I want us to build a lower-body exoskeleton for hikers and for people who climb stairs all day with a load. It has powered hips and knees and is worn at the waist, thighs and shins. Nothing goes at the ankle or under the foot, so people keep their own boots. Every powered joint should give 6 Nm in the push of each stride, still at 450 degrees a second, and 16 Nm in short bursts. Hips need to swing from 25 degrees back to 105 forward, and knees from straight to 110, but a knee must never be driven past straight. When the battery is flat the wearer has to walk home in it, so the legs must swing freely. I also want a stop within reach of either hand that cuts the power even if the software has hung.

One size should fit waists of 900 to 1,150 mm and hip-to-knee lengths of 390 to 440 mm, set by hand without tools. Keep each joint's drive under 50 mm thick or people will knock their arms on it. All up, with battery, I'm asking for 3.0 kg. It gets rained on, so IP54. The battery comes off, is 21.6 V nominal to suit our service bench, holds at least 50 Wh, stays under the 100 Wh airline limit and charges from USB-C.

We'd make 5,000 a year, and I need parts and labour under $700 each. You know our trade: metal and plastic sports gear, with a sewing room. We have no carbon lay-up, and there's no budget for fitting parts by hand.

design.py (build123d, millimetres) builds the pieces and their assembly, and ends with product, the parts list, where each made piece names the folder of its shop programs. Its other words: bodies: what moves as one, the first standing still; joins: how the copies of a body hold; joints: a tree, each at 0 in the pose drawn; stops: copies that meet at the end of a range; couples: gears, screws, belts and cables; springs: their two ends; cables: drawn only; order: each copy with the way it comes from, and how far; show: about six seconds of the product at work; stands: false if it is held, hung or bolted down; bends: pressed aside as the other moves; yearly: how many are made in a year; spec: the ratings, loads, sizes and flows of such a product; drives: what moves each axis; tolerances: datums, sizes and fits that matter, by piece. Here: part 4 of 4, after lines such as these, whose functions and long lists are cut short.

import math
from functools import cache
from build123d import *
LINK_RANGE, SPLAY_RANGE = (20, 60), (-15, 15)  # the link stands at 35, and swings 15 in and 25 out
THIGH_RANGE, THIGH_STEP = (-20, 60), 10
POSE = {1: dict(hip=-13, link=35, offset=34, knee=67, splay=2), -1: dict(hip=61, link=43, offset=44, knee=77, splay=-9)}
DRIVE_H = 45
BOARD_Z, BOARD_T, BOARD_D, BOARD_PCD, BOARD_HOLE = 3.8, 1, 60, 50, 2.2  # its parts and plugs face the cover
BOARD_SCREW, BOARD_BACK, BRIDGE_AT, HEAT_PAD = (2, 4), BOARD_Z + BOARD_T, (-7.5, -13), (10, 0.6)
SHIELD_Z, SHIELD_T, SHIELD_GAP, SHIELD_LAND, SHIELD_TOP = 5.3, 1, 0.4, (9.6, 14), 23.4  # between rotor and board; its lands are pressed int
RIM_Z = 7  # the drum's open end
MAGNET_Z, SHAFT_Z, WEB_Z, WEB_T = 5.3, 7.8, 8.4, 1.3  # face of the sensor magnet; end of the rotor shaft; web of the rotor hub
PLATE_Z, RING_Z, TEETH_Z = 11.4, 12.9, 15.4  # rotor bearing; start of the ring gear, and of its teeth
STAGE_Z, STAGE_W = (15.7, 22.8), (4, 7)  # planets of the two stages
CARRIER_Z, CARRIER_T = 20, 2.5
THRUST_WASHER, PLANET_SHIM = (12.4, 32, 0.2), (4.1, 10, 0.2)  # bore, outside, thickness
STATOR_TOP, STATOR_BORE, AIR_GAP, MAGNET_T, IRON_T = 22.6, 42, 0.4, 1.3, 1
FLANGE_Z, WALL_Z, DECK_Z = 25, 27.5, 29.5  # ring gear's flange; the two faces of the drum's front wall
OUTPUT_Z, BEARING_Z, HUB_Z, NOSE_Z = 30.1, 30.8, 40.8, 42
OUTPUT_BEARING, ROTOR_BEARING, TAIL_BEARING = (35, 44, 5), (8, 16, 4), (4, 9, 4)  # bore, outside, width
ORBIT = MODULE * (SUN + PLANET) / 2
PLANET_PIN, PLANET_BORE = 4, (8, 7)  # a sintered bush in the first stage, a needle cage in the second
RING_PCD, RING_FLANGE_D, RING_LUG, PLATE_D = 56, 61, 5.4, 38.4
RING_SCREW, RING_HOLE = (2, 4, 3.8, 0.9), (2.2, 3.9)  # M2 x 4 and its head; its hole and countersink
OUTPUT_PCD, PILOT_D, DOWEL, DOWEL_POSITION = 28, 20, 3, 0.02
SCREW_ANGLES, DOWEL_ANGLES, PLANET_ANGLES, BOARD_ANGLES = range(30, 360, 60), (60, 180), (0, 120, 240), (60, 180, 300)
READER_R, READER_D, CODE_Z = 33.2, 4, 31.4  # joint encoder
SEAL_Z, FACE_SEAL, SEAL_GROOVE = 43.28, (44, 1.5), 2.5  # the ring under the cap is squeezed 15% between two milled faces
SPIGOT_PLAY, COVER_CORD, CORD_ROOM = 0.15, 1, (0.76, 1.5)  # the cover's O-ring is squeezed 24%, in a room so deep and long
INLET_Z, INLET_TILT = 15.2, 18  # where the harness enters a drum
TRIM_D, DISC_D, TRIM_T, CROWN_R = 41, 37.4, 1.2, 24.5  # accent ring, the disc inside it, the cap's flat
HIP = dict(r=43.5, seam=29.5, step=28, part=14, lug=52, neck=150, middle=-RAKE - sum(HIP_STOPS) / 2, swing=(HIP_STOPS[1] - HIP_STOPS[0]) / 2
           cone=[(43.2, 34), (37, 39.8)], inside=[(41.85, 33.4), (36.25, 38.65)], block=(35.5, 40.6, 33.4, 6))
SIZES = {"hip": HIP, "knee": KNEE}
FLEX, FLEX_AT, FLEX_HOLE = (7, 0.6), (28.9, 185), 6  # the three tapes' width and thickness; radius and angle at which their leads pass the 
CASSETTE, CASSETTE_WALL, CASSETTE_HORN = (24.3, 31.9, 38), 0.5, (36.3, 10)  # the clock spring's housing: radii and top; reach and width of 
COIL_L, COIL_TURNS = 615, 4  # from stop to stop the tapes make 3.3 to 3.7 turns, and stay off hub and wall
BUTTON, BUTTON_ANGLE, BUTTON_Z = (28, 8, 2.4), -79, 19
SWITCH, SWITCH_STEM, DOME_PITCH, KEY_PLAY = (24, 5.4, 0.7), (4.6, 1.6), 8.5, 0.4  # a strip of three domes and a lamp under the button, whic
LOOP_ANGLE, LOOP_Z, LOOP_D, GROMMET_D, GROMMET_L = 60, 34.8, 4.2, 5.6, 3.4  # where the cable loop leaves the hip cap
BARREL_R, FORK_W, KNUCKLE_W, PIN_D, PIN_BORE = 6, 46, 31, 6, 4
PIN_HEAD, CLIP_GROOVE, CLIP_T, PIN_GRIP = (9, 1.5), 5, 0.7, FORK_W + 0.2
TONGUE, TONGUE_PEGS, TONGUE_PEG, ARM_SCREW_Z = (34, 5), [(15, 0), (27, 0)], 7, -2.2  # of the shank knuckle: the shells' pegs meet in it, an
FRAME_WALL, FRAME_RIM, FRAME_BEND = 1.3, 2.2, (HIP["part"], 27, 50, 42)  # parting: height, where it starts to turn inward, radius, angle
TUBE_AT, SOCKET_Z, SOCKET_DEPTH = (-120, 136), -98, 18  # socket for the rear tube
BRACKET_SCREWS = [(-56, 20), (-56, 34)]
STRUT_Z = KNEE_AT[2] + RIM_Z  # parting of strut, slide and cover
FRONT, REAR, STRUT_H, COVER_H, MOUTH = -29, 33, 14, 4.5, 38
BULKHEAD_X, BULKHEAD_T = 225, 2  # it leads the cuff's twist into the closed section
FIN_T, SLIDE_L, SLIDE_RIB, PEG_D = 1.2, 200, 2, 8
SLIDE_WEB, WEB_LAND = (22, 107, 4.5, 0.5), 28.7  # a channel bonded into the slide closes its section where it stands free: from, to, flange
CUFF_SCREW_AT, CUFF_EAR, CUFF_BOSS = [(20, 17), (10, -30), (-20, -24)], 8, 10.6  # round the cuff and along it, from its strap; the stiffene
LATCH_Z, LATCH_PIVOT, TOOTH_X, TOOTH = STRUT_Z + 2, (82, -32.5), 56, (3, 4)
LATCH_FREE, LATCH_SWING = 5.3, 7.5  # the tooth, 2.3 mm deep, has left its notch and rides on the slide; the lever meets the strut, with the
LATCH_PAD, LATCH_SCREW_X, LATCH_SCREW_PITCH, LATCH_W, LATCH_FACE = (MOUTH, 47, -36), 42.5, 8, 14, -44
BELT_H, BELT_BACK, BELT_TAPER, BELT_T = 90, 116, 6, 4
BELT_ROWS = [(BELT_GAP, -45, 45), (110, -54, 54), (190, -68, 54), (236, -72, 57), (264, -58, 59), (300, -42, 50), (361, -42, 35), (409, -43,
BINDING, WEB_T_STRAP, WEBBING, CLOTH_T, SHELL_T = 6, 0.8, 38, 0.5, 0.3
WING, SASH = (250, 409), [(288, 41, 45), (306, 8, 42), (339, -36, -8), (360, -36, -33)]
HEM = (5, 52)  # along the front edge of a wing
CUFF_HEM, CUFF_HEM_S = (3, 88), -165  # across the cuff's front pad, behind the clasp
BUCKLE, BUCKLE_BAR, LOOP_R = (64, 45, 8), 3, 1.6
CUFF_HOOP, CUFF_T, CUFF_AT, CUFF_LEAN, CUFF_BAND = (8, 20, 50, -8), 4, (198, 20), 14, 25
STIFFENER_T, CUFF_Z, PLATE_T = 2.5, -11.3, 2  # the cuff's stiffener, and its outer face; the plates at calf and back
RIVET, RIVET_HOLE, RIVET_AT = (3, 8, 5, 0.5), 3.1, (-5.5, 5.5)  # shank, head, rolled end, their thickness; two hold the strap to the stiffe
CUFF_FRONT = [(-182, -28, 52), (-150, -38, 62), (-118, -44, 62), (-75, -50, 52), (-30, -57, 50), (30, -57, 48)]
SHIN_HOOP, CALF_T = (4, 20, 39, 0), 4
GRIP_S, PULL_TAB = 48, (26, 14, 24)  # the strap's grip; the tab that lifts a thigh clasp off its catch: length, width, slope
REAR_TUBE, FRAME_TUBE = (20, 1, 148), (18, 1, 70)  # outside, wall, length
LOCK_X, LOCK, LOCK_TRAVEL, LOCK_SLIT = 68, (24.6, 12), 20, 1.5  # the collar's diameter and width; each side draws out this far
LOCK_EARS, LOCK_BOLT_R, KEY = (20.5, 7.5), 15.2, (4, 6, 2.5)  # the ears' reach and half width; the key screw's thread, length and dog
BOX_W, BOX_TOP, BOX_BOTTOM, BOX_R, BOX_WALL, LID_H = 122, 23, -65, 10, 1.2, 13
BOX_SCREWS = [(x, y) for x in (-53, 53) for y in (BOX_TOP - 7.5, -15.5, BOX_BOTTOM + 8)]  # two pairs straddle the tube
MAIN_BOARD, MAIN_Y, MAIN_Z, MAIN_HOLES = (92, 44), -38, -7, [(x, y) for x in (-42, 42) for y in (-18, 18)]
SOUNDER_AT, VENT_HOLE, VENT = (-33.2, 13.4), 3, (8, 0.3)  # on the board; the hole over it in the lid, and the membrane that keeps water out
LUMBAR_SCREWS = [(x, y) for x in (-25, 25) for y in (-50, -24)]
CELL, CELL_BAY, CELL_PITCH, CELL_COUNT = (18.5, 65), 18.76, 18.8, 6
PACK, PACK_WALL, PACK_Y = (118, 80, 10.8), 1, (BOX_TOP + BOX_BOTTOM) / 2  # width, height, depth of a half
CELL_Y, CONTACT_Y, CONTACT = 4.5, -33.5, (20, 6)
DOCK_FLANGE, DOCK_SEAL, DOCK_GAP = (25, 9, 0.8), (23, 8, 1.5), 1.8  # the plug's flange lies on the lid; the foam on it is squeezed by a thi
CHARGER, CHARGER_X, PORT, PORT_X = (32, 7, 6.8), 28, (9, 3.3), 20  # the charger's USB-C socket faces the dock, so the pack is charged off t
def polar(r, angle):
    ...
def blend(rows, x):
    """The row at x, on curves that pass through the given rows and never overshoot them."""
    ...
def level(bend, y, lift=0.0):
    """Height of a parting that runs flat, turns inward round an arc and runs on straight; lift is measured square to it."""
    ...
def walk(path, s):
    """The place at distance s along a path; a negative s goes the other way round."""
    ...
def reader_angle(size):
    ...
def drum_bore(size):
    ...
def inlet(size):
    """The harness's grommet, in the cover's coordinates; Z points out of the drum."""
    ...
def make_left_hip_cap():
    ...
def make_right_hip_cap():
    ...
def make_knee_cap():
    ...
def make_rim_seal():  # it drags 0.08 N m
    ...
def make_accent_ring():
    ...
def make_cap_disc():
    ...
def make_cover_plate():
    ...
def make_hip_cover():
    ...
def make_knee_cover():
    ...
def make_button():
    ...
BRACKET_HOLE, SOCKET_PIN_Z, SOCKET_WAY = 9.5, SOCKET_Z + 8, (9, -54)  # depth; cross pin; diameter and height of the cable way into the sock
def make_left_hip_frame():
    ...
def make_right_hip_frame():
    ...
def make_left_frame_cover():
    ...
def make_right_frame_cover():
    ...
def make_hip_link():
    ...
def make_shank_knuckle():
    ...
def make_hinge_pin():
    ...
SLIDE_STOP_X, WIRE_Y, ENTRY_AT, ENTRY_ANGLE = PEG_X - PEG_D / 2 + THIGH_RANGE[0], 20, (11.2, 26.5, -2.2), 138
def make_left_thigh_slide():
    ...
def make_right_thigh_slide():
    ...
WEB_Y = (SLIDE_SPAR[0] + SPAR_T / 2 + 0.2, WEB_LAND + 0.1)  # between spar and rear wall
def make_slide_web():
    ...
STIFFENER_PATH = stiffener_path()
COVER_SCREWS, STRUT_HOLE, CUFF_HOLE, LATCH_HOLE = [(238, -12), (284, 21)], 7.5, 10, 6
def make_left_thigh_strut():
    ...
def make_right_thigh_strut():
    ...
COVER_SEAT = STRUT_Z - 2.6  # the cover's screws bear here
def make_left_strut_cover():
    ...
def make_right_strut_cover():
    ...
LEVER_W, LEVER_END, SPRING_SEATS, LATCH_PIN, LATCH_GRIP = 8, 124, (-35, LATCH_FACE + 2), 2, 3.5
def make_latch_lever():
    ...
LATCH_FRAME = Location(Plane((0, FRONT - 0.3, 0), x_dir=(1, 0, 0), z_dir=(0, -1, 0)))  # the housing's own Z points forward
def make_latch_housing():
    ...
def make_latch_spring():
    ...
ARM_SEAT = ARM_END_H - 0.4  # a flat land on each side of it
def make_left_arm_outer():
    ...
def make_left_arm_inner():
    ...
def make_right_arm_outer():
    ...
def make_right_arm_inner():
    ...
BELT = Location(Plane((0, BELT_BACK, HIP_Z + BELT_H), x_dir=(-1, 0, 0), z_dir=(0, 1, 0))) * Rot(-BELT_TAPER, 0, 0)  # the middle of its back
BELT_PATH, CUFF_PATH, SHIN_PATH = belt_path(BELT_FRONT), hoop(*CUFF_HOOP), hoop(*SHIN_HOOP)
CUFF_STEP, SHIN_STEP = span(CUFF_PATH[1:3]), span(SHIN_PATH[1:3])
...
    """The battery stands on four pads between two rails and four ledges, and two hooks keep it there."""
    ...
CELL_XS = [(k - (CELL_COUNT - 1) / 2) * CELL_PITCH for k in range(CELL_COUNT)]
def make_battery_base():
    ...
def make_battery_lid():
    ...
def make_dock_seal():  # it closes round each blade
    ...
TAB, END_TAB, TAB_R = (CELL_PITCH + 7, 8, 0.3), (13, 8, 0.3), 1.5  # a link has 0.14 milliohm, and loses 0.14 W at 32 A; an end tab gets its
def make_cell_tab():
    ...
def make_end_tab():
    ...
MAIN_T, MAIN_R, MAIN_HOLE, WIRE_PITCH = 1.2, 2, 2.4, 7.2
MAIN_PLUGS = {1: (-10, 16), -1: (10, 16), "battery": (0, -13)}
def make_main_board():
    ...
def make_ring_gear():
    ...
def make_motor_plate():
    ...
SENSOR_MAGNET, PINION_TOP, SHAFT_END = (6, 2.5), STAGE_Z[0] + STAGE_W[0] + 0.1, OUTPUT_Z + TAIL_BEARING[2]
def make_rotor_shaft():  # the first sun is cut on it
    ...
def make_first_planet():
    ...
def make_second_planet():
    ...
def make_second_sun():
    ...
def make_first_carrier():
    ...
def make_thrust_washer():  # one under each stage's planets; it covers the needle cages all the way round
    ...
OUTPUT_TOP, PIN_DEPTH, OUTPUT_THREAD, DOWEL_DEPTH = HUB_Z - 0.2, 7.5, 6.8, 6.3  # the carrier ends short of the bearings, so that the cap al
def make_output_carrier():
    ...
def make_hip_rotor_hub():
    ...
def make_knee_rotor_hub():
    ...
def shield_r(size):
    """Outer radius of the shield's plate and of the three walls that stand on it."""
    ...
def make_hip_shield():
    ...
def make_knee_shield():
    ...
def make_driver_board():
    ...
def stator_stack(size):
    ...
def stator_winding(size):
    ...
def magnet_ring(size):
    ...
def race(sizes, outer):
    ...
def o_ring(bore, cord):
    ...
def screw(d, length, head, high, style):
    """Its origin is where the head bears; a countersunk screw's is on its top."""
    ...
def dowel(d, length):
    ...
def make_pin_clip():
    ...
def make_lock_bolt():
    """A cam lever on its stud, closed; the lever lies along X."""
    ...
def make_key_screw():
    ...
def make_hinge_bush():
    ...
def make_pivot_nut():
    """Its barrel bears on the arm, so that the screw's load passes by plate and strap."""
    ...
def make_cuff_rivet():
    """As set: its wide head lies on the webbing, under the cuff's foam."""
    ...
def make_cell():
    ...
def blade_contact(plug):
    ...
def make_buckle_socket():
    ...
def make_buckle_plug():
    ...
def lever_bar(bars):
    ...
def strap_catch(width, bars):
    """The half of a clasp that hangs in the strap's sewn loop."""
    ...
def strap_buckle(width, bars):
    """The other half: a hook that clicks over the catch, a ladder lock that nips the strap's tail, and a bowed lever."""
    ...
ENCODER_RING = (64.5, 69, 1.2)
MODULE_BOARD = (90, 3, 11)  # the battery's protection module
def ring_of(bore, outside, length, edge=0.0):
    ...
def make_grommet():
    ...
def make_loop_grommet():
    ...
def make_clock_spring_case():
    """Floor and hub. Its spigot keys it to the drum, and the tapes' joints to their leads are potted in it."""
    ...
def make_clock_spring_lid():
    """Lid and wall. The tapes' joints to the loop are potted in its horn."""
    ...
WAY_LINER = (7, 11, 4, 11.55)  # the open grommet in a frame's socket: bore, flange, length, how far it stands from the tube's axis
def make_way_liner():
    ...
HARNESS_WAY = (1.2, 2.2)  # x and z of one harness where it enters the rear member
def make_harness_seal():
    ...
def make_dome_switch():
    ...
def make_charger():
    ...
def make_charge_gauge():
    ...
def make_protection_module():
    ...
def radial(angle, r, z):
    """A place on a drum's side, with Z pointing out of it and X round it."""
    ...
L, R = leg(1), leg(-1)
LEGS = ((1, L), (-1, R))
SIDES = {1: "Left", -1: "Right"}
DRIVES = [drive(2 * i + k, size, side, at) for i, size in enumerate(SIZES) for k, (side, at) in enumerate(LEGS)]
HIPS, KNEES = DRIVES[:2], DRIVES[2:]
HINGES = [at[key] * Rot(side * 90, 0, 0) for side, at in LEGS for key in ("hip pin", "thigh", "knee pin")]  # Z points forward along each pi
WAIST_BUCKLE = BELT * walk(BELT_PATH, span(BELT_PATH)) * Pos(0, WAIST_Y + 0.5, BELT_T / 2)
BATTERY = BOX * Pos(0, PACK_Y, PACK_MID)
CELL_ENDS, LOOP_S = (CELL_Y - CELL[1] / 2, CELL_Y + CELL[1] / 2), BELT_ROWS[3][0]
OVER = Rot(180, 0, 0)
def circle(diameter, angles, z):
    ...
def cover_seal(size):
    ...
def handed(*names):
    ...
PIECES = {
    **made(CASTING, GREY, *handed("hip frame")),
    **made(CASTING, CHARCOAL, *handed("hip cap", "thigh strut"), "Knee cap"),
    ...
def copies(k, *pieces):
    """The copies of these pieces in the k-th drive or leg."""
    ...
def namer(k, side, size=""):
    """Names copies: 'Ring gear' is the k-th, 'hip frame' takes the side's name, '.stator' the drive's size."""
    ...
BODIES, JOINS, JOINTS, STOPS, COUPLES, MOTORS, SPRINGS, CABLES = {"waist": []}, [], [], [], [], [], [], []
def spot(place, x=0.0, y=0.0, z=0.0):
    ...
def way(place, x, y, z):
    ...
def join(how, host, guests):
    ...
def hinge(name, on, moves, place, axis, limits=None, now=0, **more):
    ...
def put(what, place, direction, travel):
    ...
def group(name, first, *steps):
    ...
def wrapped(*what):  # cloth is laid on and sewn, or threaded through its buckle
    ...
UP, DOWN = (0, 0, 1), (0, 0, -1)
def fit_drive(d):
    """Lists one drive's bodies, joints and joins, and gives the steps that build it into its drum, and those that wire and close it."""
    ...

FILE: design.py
def fit_leg(k, side, at):
    """Lists one leg's bodies, joints and joins. Gives the steps that build and fit its hip and thigh, and those for its cuff and shank."""
    n, name, pose, hip, thigh, shank = namer(k, side), SIDES[side].lower(), POSE[side], at["hip"], at["thigh"], at["shank"]
    (hip_steps, hip_closing), (knee_steps, knee_closing) = fit_drive(HIPS[k]), fit_drive(KNEES[k])
    pins, clips, bushes = n("Hinge pin"), n("Pin clip"), n("Hinge bush")
    cuff = n("Cuff stiffener", "cuff front", "cuff rear", "cuff sling", "cuff strap", "Cuff rivet", "Cuff buckle", "Cuff catch", "Pull tab", "Strap grip", "Cuff hem", "Cuff tail")
    BODIES[f"{name} hip output"] += [pins[0], clips[0]] + n("Clock spring lid", "Loop grommet")
    BODIES[f"{name} link"] = n("Hip link") + bushes[:4]
    BODIES[f"{name} slide"] = n("thigh slide", "Slide web", "Grommet") + [pins[1], clips[1]]
    BODIES[f"{name} thigh"] += n("strut cover", "Cover screw", "Cuff screw", "Latch housing", "Latch screw", "Latch pin", "Latch spring") + cuff
    BODIES[f"{name} latch"] = n("Latch lever")
    BODIES[f"{name} knee output"] += [pins[2], clips[2]]
    BODIES[f"{name} shank"] = n("Shank knuckle", "arm outer", "arm inner", "Arm screw", "Calf pad", "Calf plate", "Shin strap", "Shin buckle", "Shin catch", "Pivot screw", "Pivot nut") + bushes[4:]
    free = [("abduction", "hip output", "link", at["hip pin"], -1, LINK_RANGE, "link", n("Hip link", "hip cap")), ("offset", "link", "slide", thigh, 1, LINK_RANGE, "offset", n("thigh slide", "Hip link")),
            ("splay", "knee output", "shank", at["knee pin"], -1, SPLAY_RANGE, "splay", n("Shank knuckle", "Knee cap"))]
    for joint, on, moves, place, sense, limits, key, ends in free:
        hinge(f"{name} {joint}", f"{name} {on}", f"{name} {moves}", place, (0, sense, 0), limits, pose[key], holds_by="load", posed=True)
        STOPS.extend({"joint": f"{name} {joint}", "at": end - pose[key], "between": ends} for end in limits)
    JOINTS.append({"name": f"{name} thigh length", "type": "slide", "on": f"{name} slide", "moves": f"{name} thigh", "at": spot(thigh, MOUTH), "axis": way(thigh, 1, 0, 0), "range": list(THIGH_RANGE),
                   "after": {f"{name} latch": LATCH_FREE}, "holds_by": n("Latch lever", "thigh slide")})
    STOPS.extend({"joint": f"{name} thigh length", "at": end, "between": n("strut cover", "thigh slide")} for end in THIGH_RANGE)
    hinge(f"{name} latch", f"{name} thigh", f"{name} latch", at["latch"] * Pos(*LATCH_PIVOT), UP, (0, LATCH_SWING))
    STOPS.extend({"joint": f"{name} latch", "at": end, "between": n("Latch lever", other)} for end, other in ((0, "thigh slide"), (LATCH_SWING, "thigh strut")))
    SPRINGS.append({"copy": n("Latch spring")[0], "from": [f"{name} thigh", spot(at["latch"], TOOTH_X, SPRING_SEATS[1])], "to": [f"{name} latch", spot(at["latch"], TOOTH_X, SPRING_SEATS[0])]})
    join("glue", n("hip frame"), n("frame cover", "frame tube", "Button", "Dome switch", "Rim seal", "Socket grommet"))
    join("press", n("hip frame"), n("Socket pin"))
    join("clamp", ["Rear member-1"], n("Width lock", "frame tube"))
    join("press", n("Hip link"), bushes[:4])
    join("press", n("Shank knuckle"), bushes[4:])
    join("press", n("Latch housing"), n("Latch pin"))
    join("glue", n("thigh strut"), n("strut cover"))
    join("glue", n("strut cover"), n("Cuff tail"))  # stitched through the fin
    join("glue", n("arm outer", "arm inner"), n("Shank knuckle"))
    join("glue", n("arm outer"), n("arm inner"))
    join("glue", n("hip cap"), n("Clock spring lid", "Loop grommet"))
    join("glue", n("thigh slide"), n("Slide web", "Grommet"))
    for host, guests in (("cuff strap", ("cuff front", "cuff rear", "Strap grip")), ("cuff front", ("Cuff hem",)), ("cuff rear", ("cuff sling",)), ("Calf plate", ("Calf pad", "Shin strap"))):
        join("sew", n(host), n(*guests))
    join("tie", n("cuff strap"), n("Cuff buckle", "Cuff catch"))
    join("sew", n("Pull tab"), n("Cuff buckle"))  # in a loop round the lever's bar
    join("tie", n("Shin strap"), n("Shin buckle", "Shin catch"))
    join("stake", n("Cuff stiffener", "cuff strap"), n("Cuff rivet"))
    join("sew", n("belt shell"), n("belt pad", "lower binding", "upper binding", "belt bracket", "wing", "waist strap"))
    join("sew", n("belt pad"), n("Hanging loop"))
    join("sew", n("wing"), n("sash", "Wing hem"))
    forward, back = (0, -side, 0), (0, side, 0)

    def pinned(i):
        place = HINGES[3 * k + i]
        return [put([pins[i]], place, UP, 55), put([clips[i]], place, (-1, 0, 0), 12)]

    button = hip * radial(side * BUTTON_ANGLE, HIP["r"], BUTTON_Z)
    aside = [group(f"{name} latch set", n("Latch housing"), put(n("Latch spring"), thigh, back, 20), put(n("Latch lever"), thigh, back, 20), put(n("Latch pin"), thigh, UP, 20)),
             group(f"{name} link set", n("Hip link"), put(bushes[0:4:2], thigh, forward, 10), put(bushes[1:4:2], thigh, back, 10)),
             group(f"{name} strut set", n("thigh strut"), *knee_steps),
             group(f"{name} side", n("hip frame"), {"put": n("Socket grommet"), "path": [way(hip, 0, -side * 5, 0), way(hip, 0, 0, -25)]}, put(n("Dome switch"), button, UP, 10), put(n("Button"), button, UP, 10),
                   *hip_steps, *hip_closing, put(n("frame tube"), hip, DOWN, 30), put(n("Socket pin"), hip, (-1, 0, 0), 30), put(n("frame cover"), hip, DOWN, 120),
                   put([f"@{name} link set"], at["link"], (1, 0, 0), 25), *pinned(0), put(n("thigh slide"), at["link"], (1, 0, 0), 25), *pinned(1),
                   put(n("Grommet"), at["loop in"], UP, 10), put(n("Slide web"), thigh, DOWN, 20), put([f"@{name} strut set"], thigh, (1, 0, 0), SLIDE_L - MOUTH + 10),  # the loop is laid through slide and strut while they are open
                   *knee_closing, put(n("strut cover"), thigh, DOWN, 25), put(n("Cover screw"), thigh, DOWN, 15), put([f"@{name} latch set"], thigh, forward, 20), put(n("Latch screw"), thigh, forward, 15)),
             put([f"@{name} side"], hip, UP, 70), put(n("Key screw"), BOX, (0, -1, 0), 12), put(n("Lock bolt"), BOX, (0, 1, 0), 25), put(n("Bracket screw"), hip, DOWN, 40)]
    limb = [group(f"{name} cuff", n("Cuff stiffener"), put(n("Cuff buckle", "Cuff catch"), at["cuff clasp"], UP, 20), *wrapped(*n("cuff strap", "Pull tab")), put(n("Cuff rivet"), at["cuff"], DOWN, 10), *wrapped(*n("cuff front", "Cuff hem", "cuff rear", "cuff sling")),
                  put(n("Strap grip"), at["cuff"] * walk(CUFF_PATH, -side * GRIP_S), UP, 10)),
            group(f"{name} calf support", n("Calf plate"), put(n("Pivot nut"), at["pivot"], DOWN, 15), *wrapped(*n("Calf pad")), put(n("Shin buckle", "Shin catch"), at["shin clasp"], UP, 20), *wrapped(*n("Shin strap"))),
            group(f"{name} arm", n("Shank knuckle"), put(bushes[4:5], shank, forward, 10), put(bushes[5:], shank, back, 10), put(n("arm inner"), shank, DOWN, 30), put(n("arm outer"), shank, UP, 30), put(n("Arm screw"), shank, DOWN, 15),
                  put([f"@{name} calf support"], at["pivot"], DOWN, 20), put(n("Pivot screw"), at["pivot"], UP, 20))]
    return aside, limb + [put(n("Cuff tail"), thigh, DOWN, 15), put([f"@{name} cuff"], thigh, DOWN, 20), put(n("Cuff screw"), thigh, DOWN, 25), put([f"@{name} arm"], shank, (1, 0, 0), 20), *pinned(2)]


(LEFT_SIDE, LEFT_LIMB), (RIGHT_SIDE, RIGHT_LIMB) = (fit_leg(k, side, at) for k, (side, at) in enumerate(LEGS))
CELLS, TABS, END_TABS = (copies(0, piece) for piece in ("Cell", "Cell tab", "End tab"))
for i, link in enumerate(TABS):
    join("weld", [link], CELLS[i:i + 2])
JOINS += [[cell, link, "weld"] for cell, link in zip((CELLS[0], CELLS[-1]), END_TABS)]
join("glue", ["Battery base-1"], [*CELLS, "Battery lid-1", "Battery socket-1", "Charger-1"])
join("glue", ["Battery lid-1"], ["Charge gauge-1"])
join("solder", ["Battery socket-1"], ["Protection module-1"])
join("glue", ["Box lid-1"], ["Dock plug-1", "Vent membrane-1"])
join("glue", ["Dock plug-1"], ["Dock seal-1"])
join("snap", ["Box lid-1"], ["Battery base-1"])
join("glue", ["Rear member-1"], ["Box grommet-1"])
join("glue", ["Box base-1"], ["Box gasket-1"])
join("sew", ["Back pad-1"], ["Lumbar plate-1"])
join("sew", ["Back pad-1"], ["Lumbar pad-1"])  # on hook-and-loop tape, so that it lifts off the plate's screws
JOINS += [["Left waist strap-1", "Buckle plug-1", "tie"], ["Right waist strap-1", "Buckle socket-1", "tie"]]
ORDER = [{"put": ["Rear member-1"]}, put(["Box gasket-1"], BOX, (1, 0, 0), 140), put(["Box grommet-1"], BOX, (0, -1, 0), 10), put(["Width lock-1"], BOX, (-1, 0, 0), 20), put(["Width lock-2"], BOX, (1, 0, 0), 20),
         group("box", ["Box base-1"], put(["Main board-1"], BOX, UP, 15), put(copies(0, "Main board screw"), BOX, UP, 15)), put(["@box"], BOX, DOWN, 30),
         group("belt", ["Lumbar plate-1"], *wrapped(*copies(0, "Back pad", *handed("belt shell", "belt pad"))), *(put([f"{SIDES[side]} belt bracket-1"], at["hip"], UP, 20) for side, at in LEGS),
               *wrapped(*copies(0, *handed("lower binding", "upper binding", "wing", "sash")), "Wing hem-1", "Wing hem-2", "Hanging loop-1", "Hanging loop-2"),
               put(["Buckle socket-1", "Buckle plug-1"], WAIST_BUCKLE, UP, 20), *wrapped(*copies(0, *handed("waist strap")))),
         put(["@belt"], BOX, DOWN, 30), put(copies(0, "Lumbar screw"), BOX, DOWN, 20), *wrapped("Lumbar pad-1"), *LEFT_SIDE, *RIGHT_SIDE,  # both harnesses are plugged in while the box is open
         group("dock", ["Box lid-1"], put(["Dock plug-1"], BOX, UP, 20), put(["Dock seal-1", "Vent membrane-1"], BOX, UP, 12)), put(["@dock"], BOX, UP, 20), put(copies(0, "Box screw"), BOX, UP, 30), *LEFT_LIMB, *RIGHT_LIMB,
         group("battery", ["Battery base-1"], put(["Battery socket-1", "Charger-1"], BOX, UP, 15), *(put([cell], BOX, UP, 25) for cell in CELLS), put(TABS + END_TABS, BOX, UP, 20), put(["Protection module-1"], BOX, UP, 20), put(["Battery lid-1"], BOX, UP, 20),
               put(["Charge gauge-1"], BOX, UP, 10)),
         put(["@battery"], BOX, UP, 30)]


def stride(left, right, seconds):
    """A move to these angles of hip, knee and abduction."""
    return {"move": {f"{SIDES[side].lower()} {joint}": angle - POSE[side][key] for side, angles in ((1, left), (-1, right))
                     for joint, key, angle in zip(("hip", "knee", "abduction"), ("hip", "knee", "link"), angles)}, "seconds": seconds}


STEP = [((15, 60, 35), (5, 10, 35)), ((35, 10, 38), (-15, 25, 35))]
SHOW = [*(stride(*legs[::way], 0.6) for way in (1, -1) for legs in STEP), stride((90, 100, 42), (0, 8, 35), 1), stride((0, 8, 35), (90, 100, 42), 1.2),
        stride((75, 95, 45), (75, 95, 45), 0.8), stride(*([POSE[side][key] for key in ("hip", "knee", "link")] for side in SIDES), 0.8)]


# ---------------------------------------------------------------- cables
# Supply: a 6S pack, 21.6 V, 2.8 Ah, 35 A through its protection module, for four drives that draw 8 A at most. The dock's blades (40 A) feed the main board: load switch, a 20 A fuse for each leg, and behind a 1 A fuse 3.3 V 0.6 A for controller, radio, sounder and pelvis sensor.
# The pack has its own gauge, and its own charger on USB-C (30 W).
# Bus: one harness a leg (three 22 AWG ETFE cores a pole, each in a contact of its own, 16 A peak; a twisted CAN pair and the button's line, drawn as one core) to the hip's driver board. Behind a 10 A fuse there, 8 A peak go on
# through two such cores a pole and the CAN pair, a clock spring under the hip cap (0.7 mm2 a pole), the loop at the hinges and the strut, to the knee's. Clock spring, leads and loop come as one sealed harness, with plugs at each board. No two plugs on a driver board are alike.
# Each harness is threaded with its crimped contacts bare; they then click into their housings, and the split grommets close round it.
# Each driver board: three phases of 13 A peak to its motor on two leads and contacts each, the winding's thermistor, the rotor encoder on the board, the joint encoder's read head, a limb sensor, and its own 3.3 V. The knee's leaves its sockets for a button and a further drive empty.
# Stop: the button on either hip pulls the stop line to a timer on the main board. Any press makes the controller ease the torque off within 0.25 s; at 0.3 s the timer opens the load switch and cuts drives and controller, whatever the program does. Once let go, a new press held for 2 s switches on.
# A lamp in each button is lit while its drive is armed. There are no brakes, and the open switch blocks both ways: the joints swing free up to 780 degrees a second. With a full pack the drivers stop braking at 25.2 V.
CORE_D, CONTACT_PITCH = 1.05, 4.3  # a 22 AWG core; degrees between a plug's contacts
DRIVER_PLUGS, PLUG_R, LEAD_Z = {"bus": 0, "reader": 36, "onward": 90, "button": 124, "motor": 240, "heat": 280, "signals": 325}, BOARD_D / 2 - 3.2, BOARD_Z - 0.8
ONWARD_PLUGS = (-6, 15)  # degrees from the middle of the onward pair to its power plug, and to its CAN plug


def cable(d, finish, *runs):
    """runs: (body, place, points); a point's direction is that of the circle through it and its neighbours."""
    points = [(body, (place * Pos(*p)).position) for body, place, spots in runs for p in spots]
    steps = [b - a for (_, a), (_, b) in zip(points, points[1:])]
    ways = [steps[0], *(a / a.length ** 2 + b / b.length ** 2 for a, b in zip(steps, steps[1:])), steps[-1]]
    CABLES.append({"d": d, "finish": finish, "through": [[body, list(p), list(v.normalized())] for (body, p), v in zip(points, ways)]})


def bow(centre, radius, first, last, count=3):
    return [(centre[0] + x, centre[1] + y) for k in range(count + 1) for x, y in [polar(radius, first + (last - first) * k / count)]]


def to_plug(size, gauge, angle, plug, offset=0.0, over=0.0):
    """Down a duct at angle, round the shield's edge, and along the board's rim to a plug; offset is the pole's angle from its middle, over the cores that lie under it."""
    r, bend, end = shield_r(size) + 0.1 + over + gauge / 2, max(3 * gauge, 3), offset - DRIVER_PLUGS[plug]
    turn, low = (end - angle + 180) % 360 - 180, LEAD_Z + max(0.75 - gauge / 2, 0)
    count = round(abs(turn) / 12) * (abs(turn) > 8)
    down = [(*polar(u, angle), z) for u, z in [(r + 0.1, 11), *bow((r - bend, low + bend), bend, 0, -90)]]
    return (down[:-1] if count else down) + [(*polar(r - bend - 0.2, angle + turn * (k + 0.5) / count), low) for k in range(count)] + [(*polar(PLUG_R, end), LEAD_Z)]


def wire_drive(d):
    body, place, size = BODIES_OF[d["k"]], d["cover"], d["size"]
    duct, wound = shield_r(size) + 0.9, SIZES[size]["stator"][0] / 2 - 1.2
    pitch = math.degrees((CORE_D + 0.05) / shield_r(size))

    def lead(gauge, finish, start, angle, plug, offset=0.0, fan=(), over=0.0):
        cable(gauge, finish, (body, place, [(*polar(r, angle * share), z) for (r, z), share in zip(start, [*fan, *[1] * len(start)])] + to_plug(size, gauge, angle, plug, offset, over)))

    over_rotor = [(wound, STATOR_TOP + 1.7), *bow((duct - 2.7, STATOR_TOP + 0.3), 3, 90, 0)]
    for k in range(6):
        lead(CORE_D, ("blue plastic", "yellow plastic", "red plastic")[k // 2], over_rotor, 131 + pitch * (k - 2), "motor", CONTACT_PITCH * (k - 2.5))
    lead(0.6, "white plastic", over_rotor, 131 - 3 * pitch, "heat")
    lead(0.6, "grey plastic", [(READER_R, WALL_Z), *(bow((READER_R + 2, WALL_Z - 0.2), 2, 180, 270, 2)[1:] + bow((duct - 1.6, WALL_Z - 4.2), 2, 90, 0, 2) if size == "hip" else [(duct + 0.1, SHIELD_TOP)])],
         d["side"] * (reader_angle(size) - SIZES[size]["neck"]), "reader")
    if size == "hip":
        for k, finish in enumerate(("grey plastic", "black plastic", "white plastic"), -1):  # stop line, ground, lamp
            lead(0.6, finish, [(HIP["r"] - SWITCH_STEM[1], BUTTON_Z), *bow((duct + 2.5, BUTTON_Z - 2), 2, 90, 180, 2)[1:]], d["side"] * (BUTTON_ANGLE - HIP["neck"]) + k, "button", 2.6 * k, over=CORE_D)
    from_jacket = bow((drum_bore(size) + 2.9, INLET_Z - 4.3), 4.5, 100, 180)[:-1]
    lead(1, "green plastic", from_jacket, 0, "signals")
    for pole, finish in ((1, "red plastic"), (-1, "black plastic")):  # the harness's cores lie side by side in the duct
        for k in range(3 if size == "hip" else 2):
            lead(CORE_D, finish, from_jacket, pole * pitch * (k + 1), "bus", pole * CONTACT_PITCH * (k + 0.5), (0.35, 0.45, 0.8))


def wire_leg(k, side, at):
    name = SIDES[side].lower()
    flip = lambda points: [(x, side * y, z) for x, y, z in points]
    jacket_end = [(0, 0, 5), (0, 0, -0.7)]
    plug_x, plug_y = MAIN_PLUGS[side]
    way_x, way_z = HARNESS_WAY
    coil = [(-side * (14 + 4 * k), *polar(min(2.6 + k, 5.6), -90 + side * 45 * (k - 10))) for k in range(11)]  # slack for the frame's width
    into_tube = [(-plug_x, MAIN_Y + plug_y, -3.5), (2.6 * side, -16.5, way_z * side - 0.5), *[(side * x, y, side * way_z) for x, y in bow((way_x - 13, -9.6), 13, -15, 65)], *coil, (-LOCK_X * side, 0, -5.2)]
    in_arm = [(TUBE_AT[0], TUBE_AT[1] - y, z) for y, z in ((5, SOCKET_PIN_Z), (0, -67), (3.5, -58.3), (10, SOCKET_WAY[1]))] + [(x, y, level(FRAME_BEND, y, -2.2)) for x, y in ((-119, 108), (-117, 93), (-113, 76), (-101, 51), (-83, 38))] + [(-68, 29, 16.4), (-58, 27.2, 17)]
    cable(LOOP_D, "black rubber", ("waist", BOX, into_tube), ("waist", at["hip"], flip(in_arm)), ("waist", HIPS[k]["cover"] * inlet("hip"), jacket_end))
    # The clock spring is three loose tapes: plus, minus, signals. It winds toward the nose or the wall; a stride strains its copper by 0.01%.
    (r, start), middle, tape = FLEX_AT, DECK_Z + CASSETTE_WALL + 0.25 + FLEX[0] / 2, FLEX[1] / 3
    for i, finish in enumerate(("red plastic", "red plastic", "black plastic", "black plastic", "green plastic"), -2):
        rise = [(*polar(u, HIP["neck"] + a + 1.65 * i * side), z) for u, a, z in ((39, 10.5, 22), (38.4, 10.5, 24.6), (36.4, 13, 25.8), (33.6, 26, 25.8))]
        rise += [(*polar(r + u, start + 2 * i * side), z) for u, z in ((2.4, 25.6), (0.8, 26.2), (0, WALL_Z))]
        cable(CORE_D, finish, ("waist", HIPS[k]["cover"], to_plug("hip", CORE_D, 10.5 * side + 1.65 * i, "onward", ONWARD_PLUGS[1] if i == 2 else ONWARD_PLUGS[0] + CONTACT_PITCH * (i + 0.5))[::-1]), ("waist", at["hip"], flip(rise)))
    sweep = 360 * COIL_TURNS + side * at["hip turn"] + LOOP_ANGLE - start
    for layer, finish in ((-1, "red plastic"), (0, "black plastic"), (1, "green plastic")):
        radii = [CASSETTE[0] + 0.9, *(COIL_L / math.radians(sweep) + 2.6 * (i / 40 - 0.5) for i in range(1, 40)), CASSETTE[1] - 0.9]
        spiral = [(*polar(u + layer * tape, start + sweep * i / 40), middle) for i, u in enumerate(radii)]
        cable(tape, finish, ("waist", at["hip"], flip(spiral[:-2])), (f"{name} hip output", at["hip"], flip(spiral[-2:])))
    meander = [(22.5, 13), *bow((38, -5), 13.5, 180, 360, 4), *bow((65, 7.5), 13.5, 180, 0, 4), *bow((91.5, -4), 13, 180, 360, 4), *bow((117.5, WIRE_Y - 13), 13, 180, 90, 2), (150, WIRE_Y), (SLIDE_L - 1, WIRE_Y)]  # slack for the thigh's length
    in_strut = [(BULKHEAD_X, WIRE_Y - 2, STRUT_Z - 0.3), (240, 14, -3), (256, 14, 0), (267, 24, 1.6)]
    cable(LOOP_D, "black rubber", (f"{name} hip output", at["loop out"], [(0, 0, CASSETTE_HORN[0] - HIP["r"]), (0, 0, 1), (0, 0, 2)]), (f"{name} slide", at["loop in"], [(0, 0, 2), (0, 0, -GROMMET_L)]), (f"{name} slide", at["thigh"], flip([(x, y, -3.1) for x, y in meander])),
          (f"{name} thigh", at["thigh"], flip(in_strut)), (f"{name} thigh", KNEES[k]["cover"] * inlet("knee"), jacket_end))


BODIES_OF = ["waist", "waist", "left thigh", "right thigh"]
for each in DRIVES:
    wire_drive(each)
for pole, end, finish in ((-1, CELL_XS[0], "black plastic"), (1, CELL_XS[-1], "red plastic")):  # 14 AWG FEP, from the end tabs to the protection board, and from the dock to the main board in a loop that lets the lid lie aside
    cable(2.3, finish, ("waist", BATTERY, [(end + 7 * pole, CELL_ENDS[0] - END_TAB[2], 0), (end + 4.5 * pole, CELL_ENDS[0] - 4.2, 0.5), (pole * MODULE_BOARD[0] / 2, CONTACT_Y, 2)]))
    slack = [(pole * x, y, 3) for x, y in bow((26, MAIN_Y - 7), 12, -90, 130, 5)]
    cable(2.3, finish, ("waist", BOX, [(8 * pole, PACK_Y + CONTACT_Y, LID_H - 7), *slack, (pole * WIRE_PITCH / 2, MAIN_Y + MAIN_PLUGS["battery"][1], MAIN_Z + MAIN_T + 1)]))
for k, x in enumerate(CELL_XS[:-1]):  # a balancing lead from each tab; those from the far end lie between the cells
    x += CELL_PITCH / 2
    start = [(x, CELL_ENDS[0], 2.5)] if k % 2 else [(x, CELL_ENDS[1], 2.5), (x, CELL_ENDS[1] - 4, 3.6), (x, CELL_ENDS[0], 3.6)]
    cable(0.8, "white plastic", ("waist", BATTERY, [*start, (x, CONTACT_Y + MODULE_BOARD[1] / 2, 3.6)]))
cable(0.6, "grey plastic", ("waist", BATTERY, [(0, CONTACT_Y, PACK[2] - PACK_WALL), (3, CONTACT_Y, 9), (8, CONTACT_Y, 8.2)]))  # the gauge's lead
cable(1, "red plastic", ("waist", BATTERY, [(CHARGER_X + CHARGER[0] / 2 + x, CONTACT_Y, z) for x, z in ((0, -7), (3.5, -6), (4, -3), (1, -1.5))]))  # the charger's twin lead
for index, (hand, places) in enumerate(LEGS):
    wire_leg(index, hand, places)

if __name__ == "__main__":
    board_screw, box_screw = screw(*BOARD_SCREW, 3.8, 1.55, "cap"), screw(2.9, 9.5, 5.5, 2.4, "round")
    short_m4, latch_screw, small_screw = screw(4, 10, 7.6, 2.2, "round"), screw(2.5, 8, 4.5, 2.5, "cap"), screw(2.2, 6.5, 4, 1.6, "round")

    def many(piece, places):
        return [place * piece for place in places]

    def in_drives(piece, key, *places, drives=DRIVES):
        return many(piece, [d[key] * place for d in drives for place in places or [Pos()]])

    def in_legs(piece, key, places=lambda side: [Pos()]):
        return many(piece, [at[key] * place for side, at in LEGS for place in places(side)])

    assembly = Compound(children=[
        L["hip"] * make_left_hip_frame(),  # Left hip frame-1
        R["hip"] * make_right_hip_frame(),  # Right hip frame-1

        L["hip"] * make_left_frame_cover(),  # Left frame cover-1
        R["hip"] * make_right_frame_cover(),  # Right frame cover-1
        L["hip"] * make_left_belt_bracket(),  # Left belt bracket-1
        R["hip"] * make_right_belt_bracket(),  # Right belt bracket-1
        *in_legs(short_m4, "hip", lambda s: [Pos(x, s * y, HIP["part"] - BRACKET_FLOOR) * OVER for x, y in BRACKET_SCREWS]),  # Bracket screw
        *in_legs(make_button(), "hip", lambda s: [radial(s * BUTTON_ANGLE, HIP["r"], BUTTON_Z)]),  # Button
        *in_legs(make_dome_switch(), "hip", lambda s: [radial(s * BUTTON_ANGLE, HIP["r"], BUTTON_Z)]),  # Dome switch
        *in_legs(make_rim_seal(), "hip"),  # Rim seal
        *in_legs(make_clock_spring_case(), "hip", lambda s: [Rot(0, 0, s * FLEX_AT[1])]),  # Clock spring case
        *in_legs(make_clock_spring_lid(), "hip cap", lambda s: [Rot(0, 0, s * LOOP_ANGLE)]),  # Clock spring lid
        *in_legs(make_way_liner(), "hip", lambda s: [Pos(TUBE_AT[0], s * (TUBE_AT[1] - WAY_LINER[3]), SOCKET_WAY[1]) * Rot(90 * s, 0, 0)]),  # Socket grommet
        *many(make_grommet(), [d["cover"] * inlet(d["size"]) for d in DRIVES]),  # Drum grommet
        L["hip cap"] * make_left_hip_cap(),  # Left hip cap-1
        R["hip cap"] * make_right_hip_cap(),  # Right hip cap-1
        *in_legs(make_knee_cap(), "knee cap"),  # Knee cap
        *in_drives(make_accent_ring(), "out", Pos(0, 0, DRIVE_H - TRIM_T)),  # Accent ring
        *in_drives(make_cap_disc(), "out", Pos(0, 0, DRIVE_H - TRIM_T)),  # Cap disc
        *in_drives(screw(3, 8, 6.7, 1.86, "sunk"), "out", *circle(OUTPUT_PCD, SCREW_ANGLES, DRIVE_H - TRIM_T - 0.05)),  # Cap screw
        *in_drives(dowel(DOWEL, 8), "out", *circle(OUTPUT_PCD, DOWEL_ANGLES, OUTPUT_TOP - DOWEL_DEPTH + 1)),  # Cap dowel
        *in_drives(ring_of(*ENCODER_RING), "out", Pos(0, 0, CODE_Z - ENCODER_RING[2])),  # Encoder ring
        *in_drives(o_ring(*FACE_SEAL), "out", Pos(0, 0, (NOSE_Z + SEAL_Z) / 2)),  # Face seal
        *in_drives(make_output_carrier(), "out"),  # Output carrier
        *in_drives(race(OUTPUT_BEARING, False), "out", *[Pos(0, 0, BEARING_Z + k * OUTPUT_BEARING[2]) for k in (0, 1)]),  # Output bearing inner
        *in_drives(race(OUTPUT_BEARING, True), "fixed", *[Pos(0, 0, BEARING_Z + k * OUTPUT_BEARING[2]) for k in (0, 1)]),  # Output bearing outer
        *in_drives(race(TAIL_BEARING, False), "rotor", Pos(0, 0, OUTPUT_Z)),  # Tail bearing inner
        *in_drives(race(TAIL_BEARING, True), "out", Pos(0, 0, OUTPUT_Z)),  # Tail bearing outer
        *in_drives(dowel(PLANET_PIN, 14), "out", *circle(2 * ORBIT, PLANET_ANGLES, OUTPUT_Z + PIN_DEPTH - 14.5)),  # Second pin
        *many(make_second_planet(), [place for d in DRIVES for place in d["second"]]),  # Second planet
        *many(ring_of(PLANET_PIN + 0.04, PLANET_BORE[1] - 0.02, STAGE_W[1]), [place for d in DRIVES for place in d["second"]]),  # Second cage
        *in_drives(make_second_sun(), "carrier", Pos(0, 0, CARRIER_Z)),  # Second sun
        *in_drives(make_first_carrier(), "carrier", Pos(0, 0, CARRIER_Z)),  # First carrier
        *in_drives(dowel(PLANET_PIN, 6), "carrier", *circle(2 * ORBIT, PLANET_ANGLES, CARRIER_Z + CARRIER_T - 6.05)),  # First pin
        *many(make_thrust_washer(), [d[key] * Pos(0, 0, z) for d in DRIVES for key, z in (("fixed", TEETH_Z), ("carrier", CARRIER_Z + CARRIER_T))]),  # Thrust washer
        *many(ring_of(*PLANET_SHIM), [d[key] * at for d in DRIVES for key, z in (("carrier", CARRIER_Z), ("out", OUTPUT_Z)) for at in circle(2 * ORBIT, PLANET_ANGLES, z - PLANET_SHIM[2])]),  # Planet shim
        *many(make_first_planet(), [place for d in DRIVES for place in d["first"]]),  # First planet
        *many(ring_of(PLANET_PIN + 0.04, PLANET_BORE[0] + 0.03, STAGE_W[0], 0.2), [place for d in DRIVES for place in d["first"]]),  # First bush
        *in_drives(make_ring_gear(), "ring"),  # Ring gear
        *in_drives(dowel(DOWEL, 4), "ring", Pos(RING_PCD / 2, 0, FLANGE_Z + 0.2)),  # Ring dowel
        *in_drives(screw(*RING_SCREW, "sunk"), "ring", *circle(RING_PCD, SCREW_ANGLES, DECK_Z - 0.05)),  # Ring screw
        *many(ring_of(0, READER_D - 0.1, DECK_Z - WALL_Z), [d["fixed"] * Pos(*polar(READER_R, d["side"] * reader_angle(d["size"])), WALL_Z) for d in DRIVES]),  # Read head
        *in_drives(make_motor_plate(), "fixed"),  # Motor plate
        *in_drives(race(ROTOR_BEARING, False), "rotor", Pos(0, 0, PLATE_Z)),  # Rotor bearing inner
        *in_drives(race(ROTOR_BEARING, True), "fixed", Pos(0, 0, PLATE_Z)),  # Rotor bearing outer
        *in_drives(make_rotor_shaft(), "rotor"),  # Rotor shaft
        *in_drives(ring_of(0, *SENSOR_MAGNET), "rotor", Pos(0, 0, MAGNET_Z)),  # Sensor magnet
        *in_drives(make_hip_rotor_hub(), "rotor", drives=HIPS),  # Hip rotor hub
        *in_drives(magnet_ring("hip"), "rotor", drives=HIPS),  # Hip magnet ring
        *in_drives(stator_stack("hip"), "fixed", drives=HIPS),  # Hip stator
        *in_drives(stator_winding("hip"), "fixed", drives=HIPS),  # Hip winding
        *in_drives(make_hip_cover(), "cover", drives=HIPS),  # Hip cover
        *in_drives(o_ring(*cover_seal("hip")), "cover", Pos(0, 0, RIM_Z + CORD_ROOM[1] / 2 + 0.1), drives=HIPS),  # Hip cover seal
        *in_drives(make_knee_rotor_hub(), "rotor", drives=KNEES),  # Knee rotor hub
        *in_drives(magnet_ring("knee"), "rotor", drives=KNEES),  # Knee magnet ring
        *in_drives(stator_stack("knee"), "fixed", drives=KNEES),  # Knee stator
        *in_drives(stator_winding("knee"), "fixed", drives=KNEES),  # Knee winding
        *in_drives(make_knee_cover(), "cover", drives=KNEES),  # Knee cover
        *in_drives(o_ring(*cover_seal("knee")), "cover", Pos(0, 0, RIM_Z + CORD_ROOM[1] / 2 + 0.1), drives=KNEES),  # Knee cover seal
        *in_drives(make_cover_plate(), "cover"),  # Cover plate
        *in_drives(make_hip_shield(), "cover", drives=HIPS),  # Hip shield
        *in_drives(make_knee_shield(), "cover", drives=KNEES),  # Knee shield
        *in_drives(ring_of(0, *HEAT_PAD), "cover", Pos(0, 0, SHIELD_Z) * OVER * Pos(*BRIDGE_AT)),  # Heat pad
        *in_drives(make_driver_board(), "cover", Pos(0, 0, BOARD_BACK) * OVER),  # Driver board
        *in_drives(board_screw, "cover", *[at * OVER for at in circle(BOARD_PCD, BOARD_ANGLES, BOARD_Z)]),  # Board screw
        *in_legs(make_hip_link(), "link"),  # Hip link
        *in_legs(make_shank_knuckle(), "shank"),  # Shank knuckle
        *many(make_hinge_pin(), [place * Pos(0, 0, FORK_W / 2 + 0.1) for place in HINGES]),  # Hinge pin
        *many(make_pin_clip(), [place * Pos(0, 0, -FORK_W / 2 - 0.1 - CLIP_T) for place in HINGES]),  # Pin clip
        *many(make_hinge_bush(), [place * end * Pos(0, 0, KNUCKLE_W / 2) for place in HINGES for end in (Pos(), OVER)]),  # Hinge bush
        *in_legs(make_grommet(), "loop in"),  # Grommet
        *in_legs(make_loop_grommet(), "loop out"),  # Loop grommet
        L["thigh"] * make_left_thigh_slide(),  # Left thigh slide-1
        R["thigh"] * make_right_thigh_slide(),  # Right thigh slide-1
        *in_legs(make_slide_web(), "thigh", lambda s: [Pos(SLIDE_WEB[0], s * sum(WEB_Y) / 2, STRUT_Z + 0.1)]),  # Slide web
        L["thigh"] * make_left_thigh_strut(),  # Left thigh strut-1
        R["thigh"] * make_right_thigh_strut(),  # Right thigh strut-1
        L["thigh"] * make_left_strut_cover(),  # Left strut cover-1
        R["thigh"] * make_right_strut_cover(),  # Right strut cover-1
        *in_legs(screw(3, 8, 5.7, 1.65, "round"), "thigh", lambda s: [Pos(x, s * y, COVER_SEAT) * OVER for x, y in COVER_SCREWS]),  # Cover screw
        *in_legs(make_latch_lever(), "latch"),  # Latch lever
        *in_legs(make_latch_housing(), "latch", lambda s: [LATCH_FRAME]),  # Latch housing
        *in_legs(make_latch_spring(), "latch", lambda s: [Pos(TOOTH_X, SPRING_SEATS[0]) * Rot(90, 0, 0)]),  # Latch spring
        *in_legs(dowel(LATCH_PIN, 16), "latch", lambda s: [Pos(*LATCH_PIVOT, -8)]),  # Latch pin
        *in_legs(latch_screw, "latch", lambda s: [Pos(LATCH_SCREW_X, LATCH_PAD[2] - LATCH_GRIP, k * LATCH_SCREW_PITCH / 2) * Rot(90, 0, 0) for k in (1, -1)]),  # Latch screw
        *in_legs(make_cuff_stiffener(), "cuff"),  # Cuff stiffener
        *in_legs(short_m4, "cuff", lambda s: [walk(STIFFENER_PATH, s * at) * Pos(0, h, CUFF_T + WEB_T_STRAP) * OVER for at, h in CUFF_SCREW_AT]),  # Cuff screw
        L["cuff"] * make_left_cuff_front(),  # Left cuff front-1
        R["cuff"] * make_right_cuff_front(),  # Right cuff front-1
        L["cuff"] * make_left_cuff_rear(),  # Left cuff rear-1
        R["cuff"] * make_right_cuff_rear(),  # Right cuff rear-1
        L["cuff"] * make_left_cuff_sling(),  # Left cuff sling-1
        R["cuff"] * make_right_cuff_sling(),  # Right cuff sling-1
        L["cuff"] * walk(CUFF_PATH, CUFF_STEP) * make_left_cuff_strap(),  # Left cuff strap-1
        R["cuff"] * walk(CUFF_PATH, -CUFF_STEP) * make_right_cuff_strap(),  # Right cuff strap-1
        *in_legs(make_cuff_rivet(), "cuff", lambda s: [walk(CUFF_PATH, at) * Pos(0, 0, CUFF_LIFT) for at in RIVET_AT]),  # Cuff rivet
        *in_legs(strap_buckle(CUFF_BAND, CUFF_BARS), "cuff clasp"),  # Cuff buckle
        *in_legs(strap_catch(CUFF_BAND, CUFF_BARS), "cuff clasp"),  # Cuff catch
        *in_legs(make_pull_tab(), "cuff clasp", lambda s: [Pos(x, 0, z) * Rot(0, PULL_TAB[2], 180) * Pos(-PULL_TAB[0], 0, -CLOTH_T - LOOP_R) for x, z in [lever_bar(CUFF_BARS)]]),  # Pull tab
        *in_legs(make_strap_grip(), "cuff", lambda s: [walk(CUFF_PATH, -s * GRIP_S) * Pos(0, 0, CUFF_T + WEB_T_STRAP)]),  # Strap grip
        *in_legs(make_cuff_hem(), "cuff", lambda s: [walk(CUFF_PATH, s * CUFF_HEM_S) * Pos(0, sum(blend(CUFF_FRONT, CUFF_HEM_S)) / 2, CUFF_T)]),  # Cuff hem
        *in_legs(make_cuff_tail(), "tail"),  # Cuff tail
        L["shank"] * make_left_arm_outer(),  # Left arm outer-1
        R["shank"] * make_right_arm_outer(),  # Right arm outer-1
        L["shank"] * make_left_arm_inner(),  # Left arm inner-1
        R["shank"] * make_right_arm_inner(),  # Right arm inner-1
        *in_legs(make_calf_pad(), "calf"),  # Calf pad
        *in_legs(make_calf_plate(), "calf"),  # Calf plate
        *in_legs(make_shin_strap(), "calf", lambda s: [walk(SHIN_PATH, -SHIN_STEP)]),  # Shin strap
        *in_legs(strap_buckle(WEBBING, SHIN_BARS), "shin clasp"),  # Shin buckle
        *in_legs(strap_catch(WEBBING, SHIN_BARS), "shin clasp"),  # Shin catch
        *in_legs(short_m4, "pivot", lambda s: [Pos(0, 0, ARM_SEAT)]),  # Pivot screw
        *in_legs(make_pivot_nut(), "calf", lambda s: [Pos(0, 0, CALF_T)]),  # Pivot nut
        *in_legs(small_screw, "shank", lambda s: [Pos(x, y, ARM_SCREW_Z) * OVER for x, y in TONGUE_PEGS]),  # Arm screw
        BELT * make_back_pad(),  # Back pad-1
        BELT * make_left_belt_pad(),  # Left belt pad-1
        BELT * make_right_belt_pad(),  # Right belt pad-1
        BELT * make_left_belt_shell(),  # Left belt shell-1
        BELT * make_right_belt_shell(),  # Right belt shell-1
        BELT * make_left_lower_binding(),  # Left lower binding-1
        BELT * make_right_lower_binding(),  # Right lower binding-1
        BELT * make_left_upper_binding(),  # Left upper binding-1
        BELT * make_right_upper_binding(),  # Right upper binding-1
        BELT * make_left_wing(),  # Left wing-1
        BELT * make_right_wing(),  # Right wing-1
        *many(make_wing_hem(), [BELT * walk(BELT_PATH, -s * (WING[1] - HEM[0] / 2)) * Pos(0, sum(WING_ROWS[-1][1:]) / 2, BELT_T + CLOTH_T) for s in SIDES]),  # Wing hem
        BELT * make_left_sash(),  # Left sash-1
        BELT * make_right_sash(),  # Right sash-1
        BELT * Pos(0, 0, BELT_T) * make_left_waist_strap(),  # Left waist strap-1
        BELT * Pos(0, 0, BELT_T) * make_right_waist_strap(),  # Right waist strap-1
        WAIST_BUCKLE * make_buckle_socket(),  # Buckle socket-1
        WAIST_BUCKLE * make_buckle_plug(),  # Buckle plug-1
        *many(make_hanging_loop(), [BELT * walk(BELT_PATH, -s * LOOP_S) * Pos(0, BELT_ROWS[3][2]) * Rot(0, 0, 90) * OVER for s in SIDES]),  # Hanging loop
        BELT * make_lumbar_pad(),  # Lumbar pad-1
        BELT * make_lumbar_plate(),  # Lumbar plate-1
        *many(box_screw, [BOX * Pos(x, y, -BASE_H - PLATE_T) * OVER for x, y in LUMBAR_SCREWS]),  # Lumbar screw
        BOX * make_rear_member(),  # Rear member-1
        Pos(FRAME_TUBE_END, *list(BOX.position)[1:]) * Rot(0, 0, 180) * Rot(90, 0, 0) * make_left_frame_tube(),  # Left frame tube-1
        Pos(-FRAME_TUBE_END, *list(BOX.position)[1:]) * Rot(90, 0, 0) * make_right_frame_tube(),  # Right frame tube-1
        *in_legs(dowel(4, 24), "hip", lambda s: [Pos(TUBE_AT[0] - 12, s * TUBE_AT[1], SOCKET_PIN_Z) * Rot(0, 90, 0)]),  # Socket pin
        *many(make_width_lock(), [BOX * Pos(-s * LOCK_X, 0) * Rot(0, 90, 0) for s in SIDES]),  # Width lock
        *many(make_lock_bolt(), [BOX * Pos(-s * LOCK_X, LOCK_EARS[1], LOCK_BOLT_R) * Rot(-90, 0, 0) * Rot(0, 0, 90 + 90 * s) for s in SIDES]),  # Lock bolt
        *many(make_key_screw(), [BOX * Pos(-s * LOCK_X, -KEY_TIP) * Rot(90, 0, 0) for s in SIDES]),  # Key screw
        BOX * Pos(0, -REAR_TUBE[0] / 2 + 3) * Rot(90, 0, 0) * make_harness_seal(),  # Box grommet-1
        BOX * make_box_gasket(),  # Box gasket-1
        BOX * make_box_base(),  # Box base-1
        BOX * make_box_lid(),  # Box lid-1
        BOX * Pos(0, MAIN_Y, LID_H) * Pos(*SOUNDER_AT) * ring_of(0, *VENT),  # Vent membrane-1
        *many(box_screw, [BOX * Pos(x, y, 2) for x, y in BOX_SCREWS]),  # Box screw
        BOX * Pos(0, MAIN_Y, MAIN_Z) * make_main_board(),  # Main board-1
        *many(small_screw, [BOX * Pos(x, MAIN_Y + y, MAIN_Z + MAIN_T) for x, y in MAIN_HOLES]),  # Main board screw
        BOX * Pos(0, PACK_Y + CONTACT_Y, LID_H) * blade_contact(True),  # Dock plug-1
        BOX * Pos(0, PACK_Y + CONTACT_Y, LID_H + DOCK_FLANGE[2]) * make_dock_seal(),  # Dock seal-1
        BATTERY * make_battery_base(),  # Battery base-1
        BATTERY * make_battery_lid(),  # Battery lid-1
        BATTERY * Pos(0, CONTACT_Y, -PACK[2]) * blade_contact(False),  # Battery socket-1
        BATTERY * Pos(0, CONTACT_Y, 8 - PACK[2]) * make_protection_module(),  # Protection module-1
        *many(make_cell(), [BATTERY * Pos(x, CELL_ENDS[k % 2]) * Rot(180 * (k % 2) - 90, 0, 0) for k, x in enumerate(CELL_XS)]),  # Cell
        *many(make_cell_tab(), [BATTERY * Pos(x + CELL_PITCH / 2, CELL_ENDS[1 - k % 2]) * Rot(180 * (k % 2) - 90, 0, 0) for k, x in enumerate(CELL_XS[:-1])]),  # Cell tab
        *many(make_end_tab(), [BATTERY * Pos(way * (CELL_XS[-1] + 3), CELL_ENDS[0]) * Rot(90, 0, 0) for way in (-1, 1)]),  # End tab
        BATTERY * Pos(0, CONTACT_Y, -PACK[2]) * make_charger(),  # Charger-1
        BATTERY * Pos(0, CONTACT_Y, PACK[2]) * make_charge_gauge(),  # Charge gauge-1
    ])


def output_face(face_z, way):
    """Datums and positions where cap and carrier meet: the dowel holes are reamed on the mill, from the pilot's axis."""
    pilot = [PILOT_D / 2, 0, HUB_Z - 1]
    dowels = [[*polar(OUTPUT_PCD / 2, a), face_z + way * 2] for a in DOWEL_ANGLES]
    return {"general": "ISO 2768-mK", "datums": [[OUTPUT_PCD / 2, 0, face_z], pilot], "features": [{"at": at, "position": DOWEL_POSITION} for at in (pilot, *dowels)]}


TOLERANCES = {"Output carrier": output_face(OUTPUT_TOP, -1), **{name: output_face(HUB_Z, 1) for name in ("Left hip cap", "Right hip cap", "Knee cap")}}

product = {
    "name": "Powered hip and knee exoskeleton", "yearly": 5000, "pieces": PIECES, "bodies": BODIES, "joins": JOINS, "joints": JOINTS, "stops": STOPS, "couples": COUPLES, "springs": SPRINGS,
    "drives": MOTORS, "order": ORDER, "show": SHOW, "stands": False, "tolerances": TOLERANCES,
    "cables": CABLES, "bends": [["Cuff tail-1", "Left arm inner-1"]],  # at full splay the arm brushes the cloth aside
    "spec": {"grams": 3000, "volts": 21.6, "ip": 54},
}
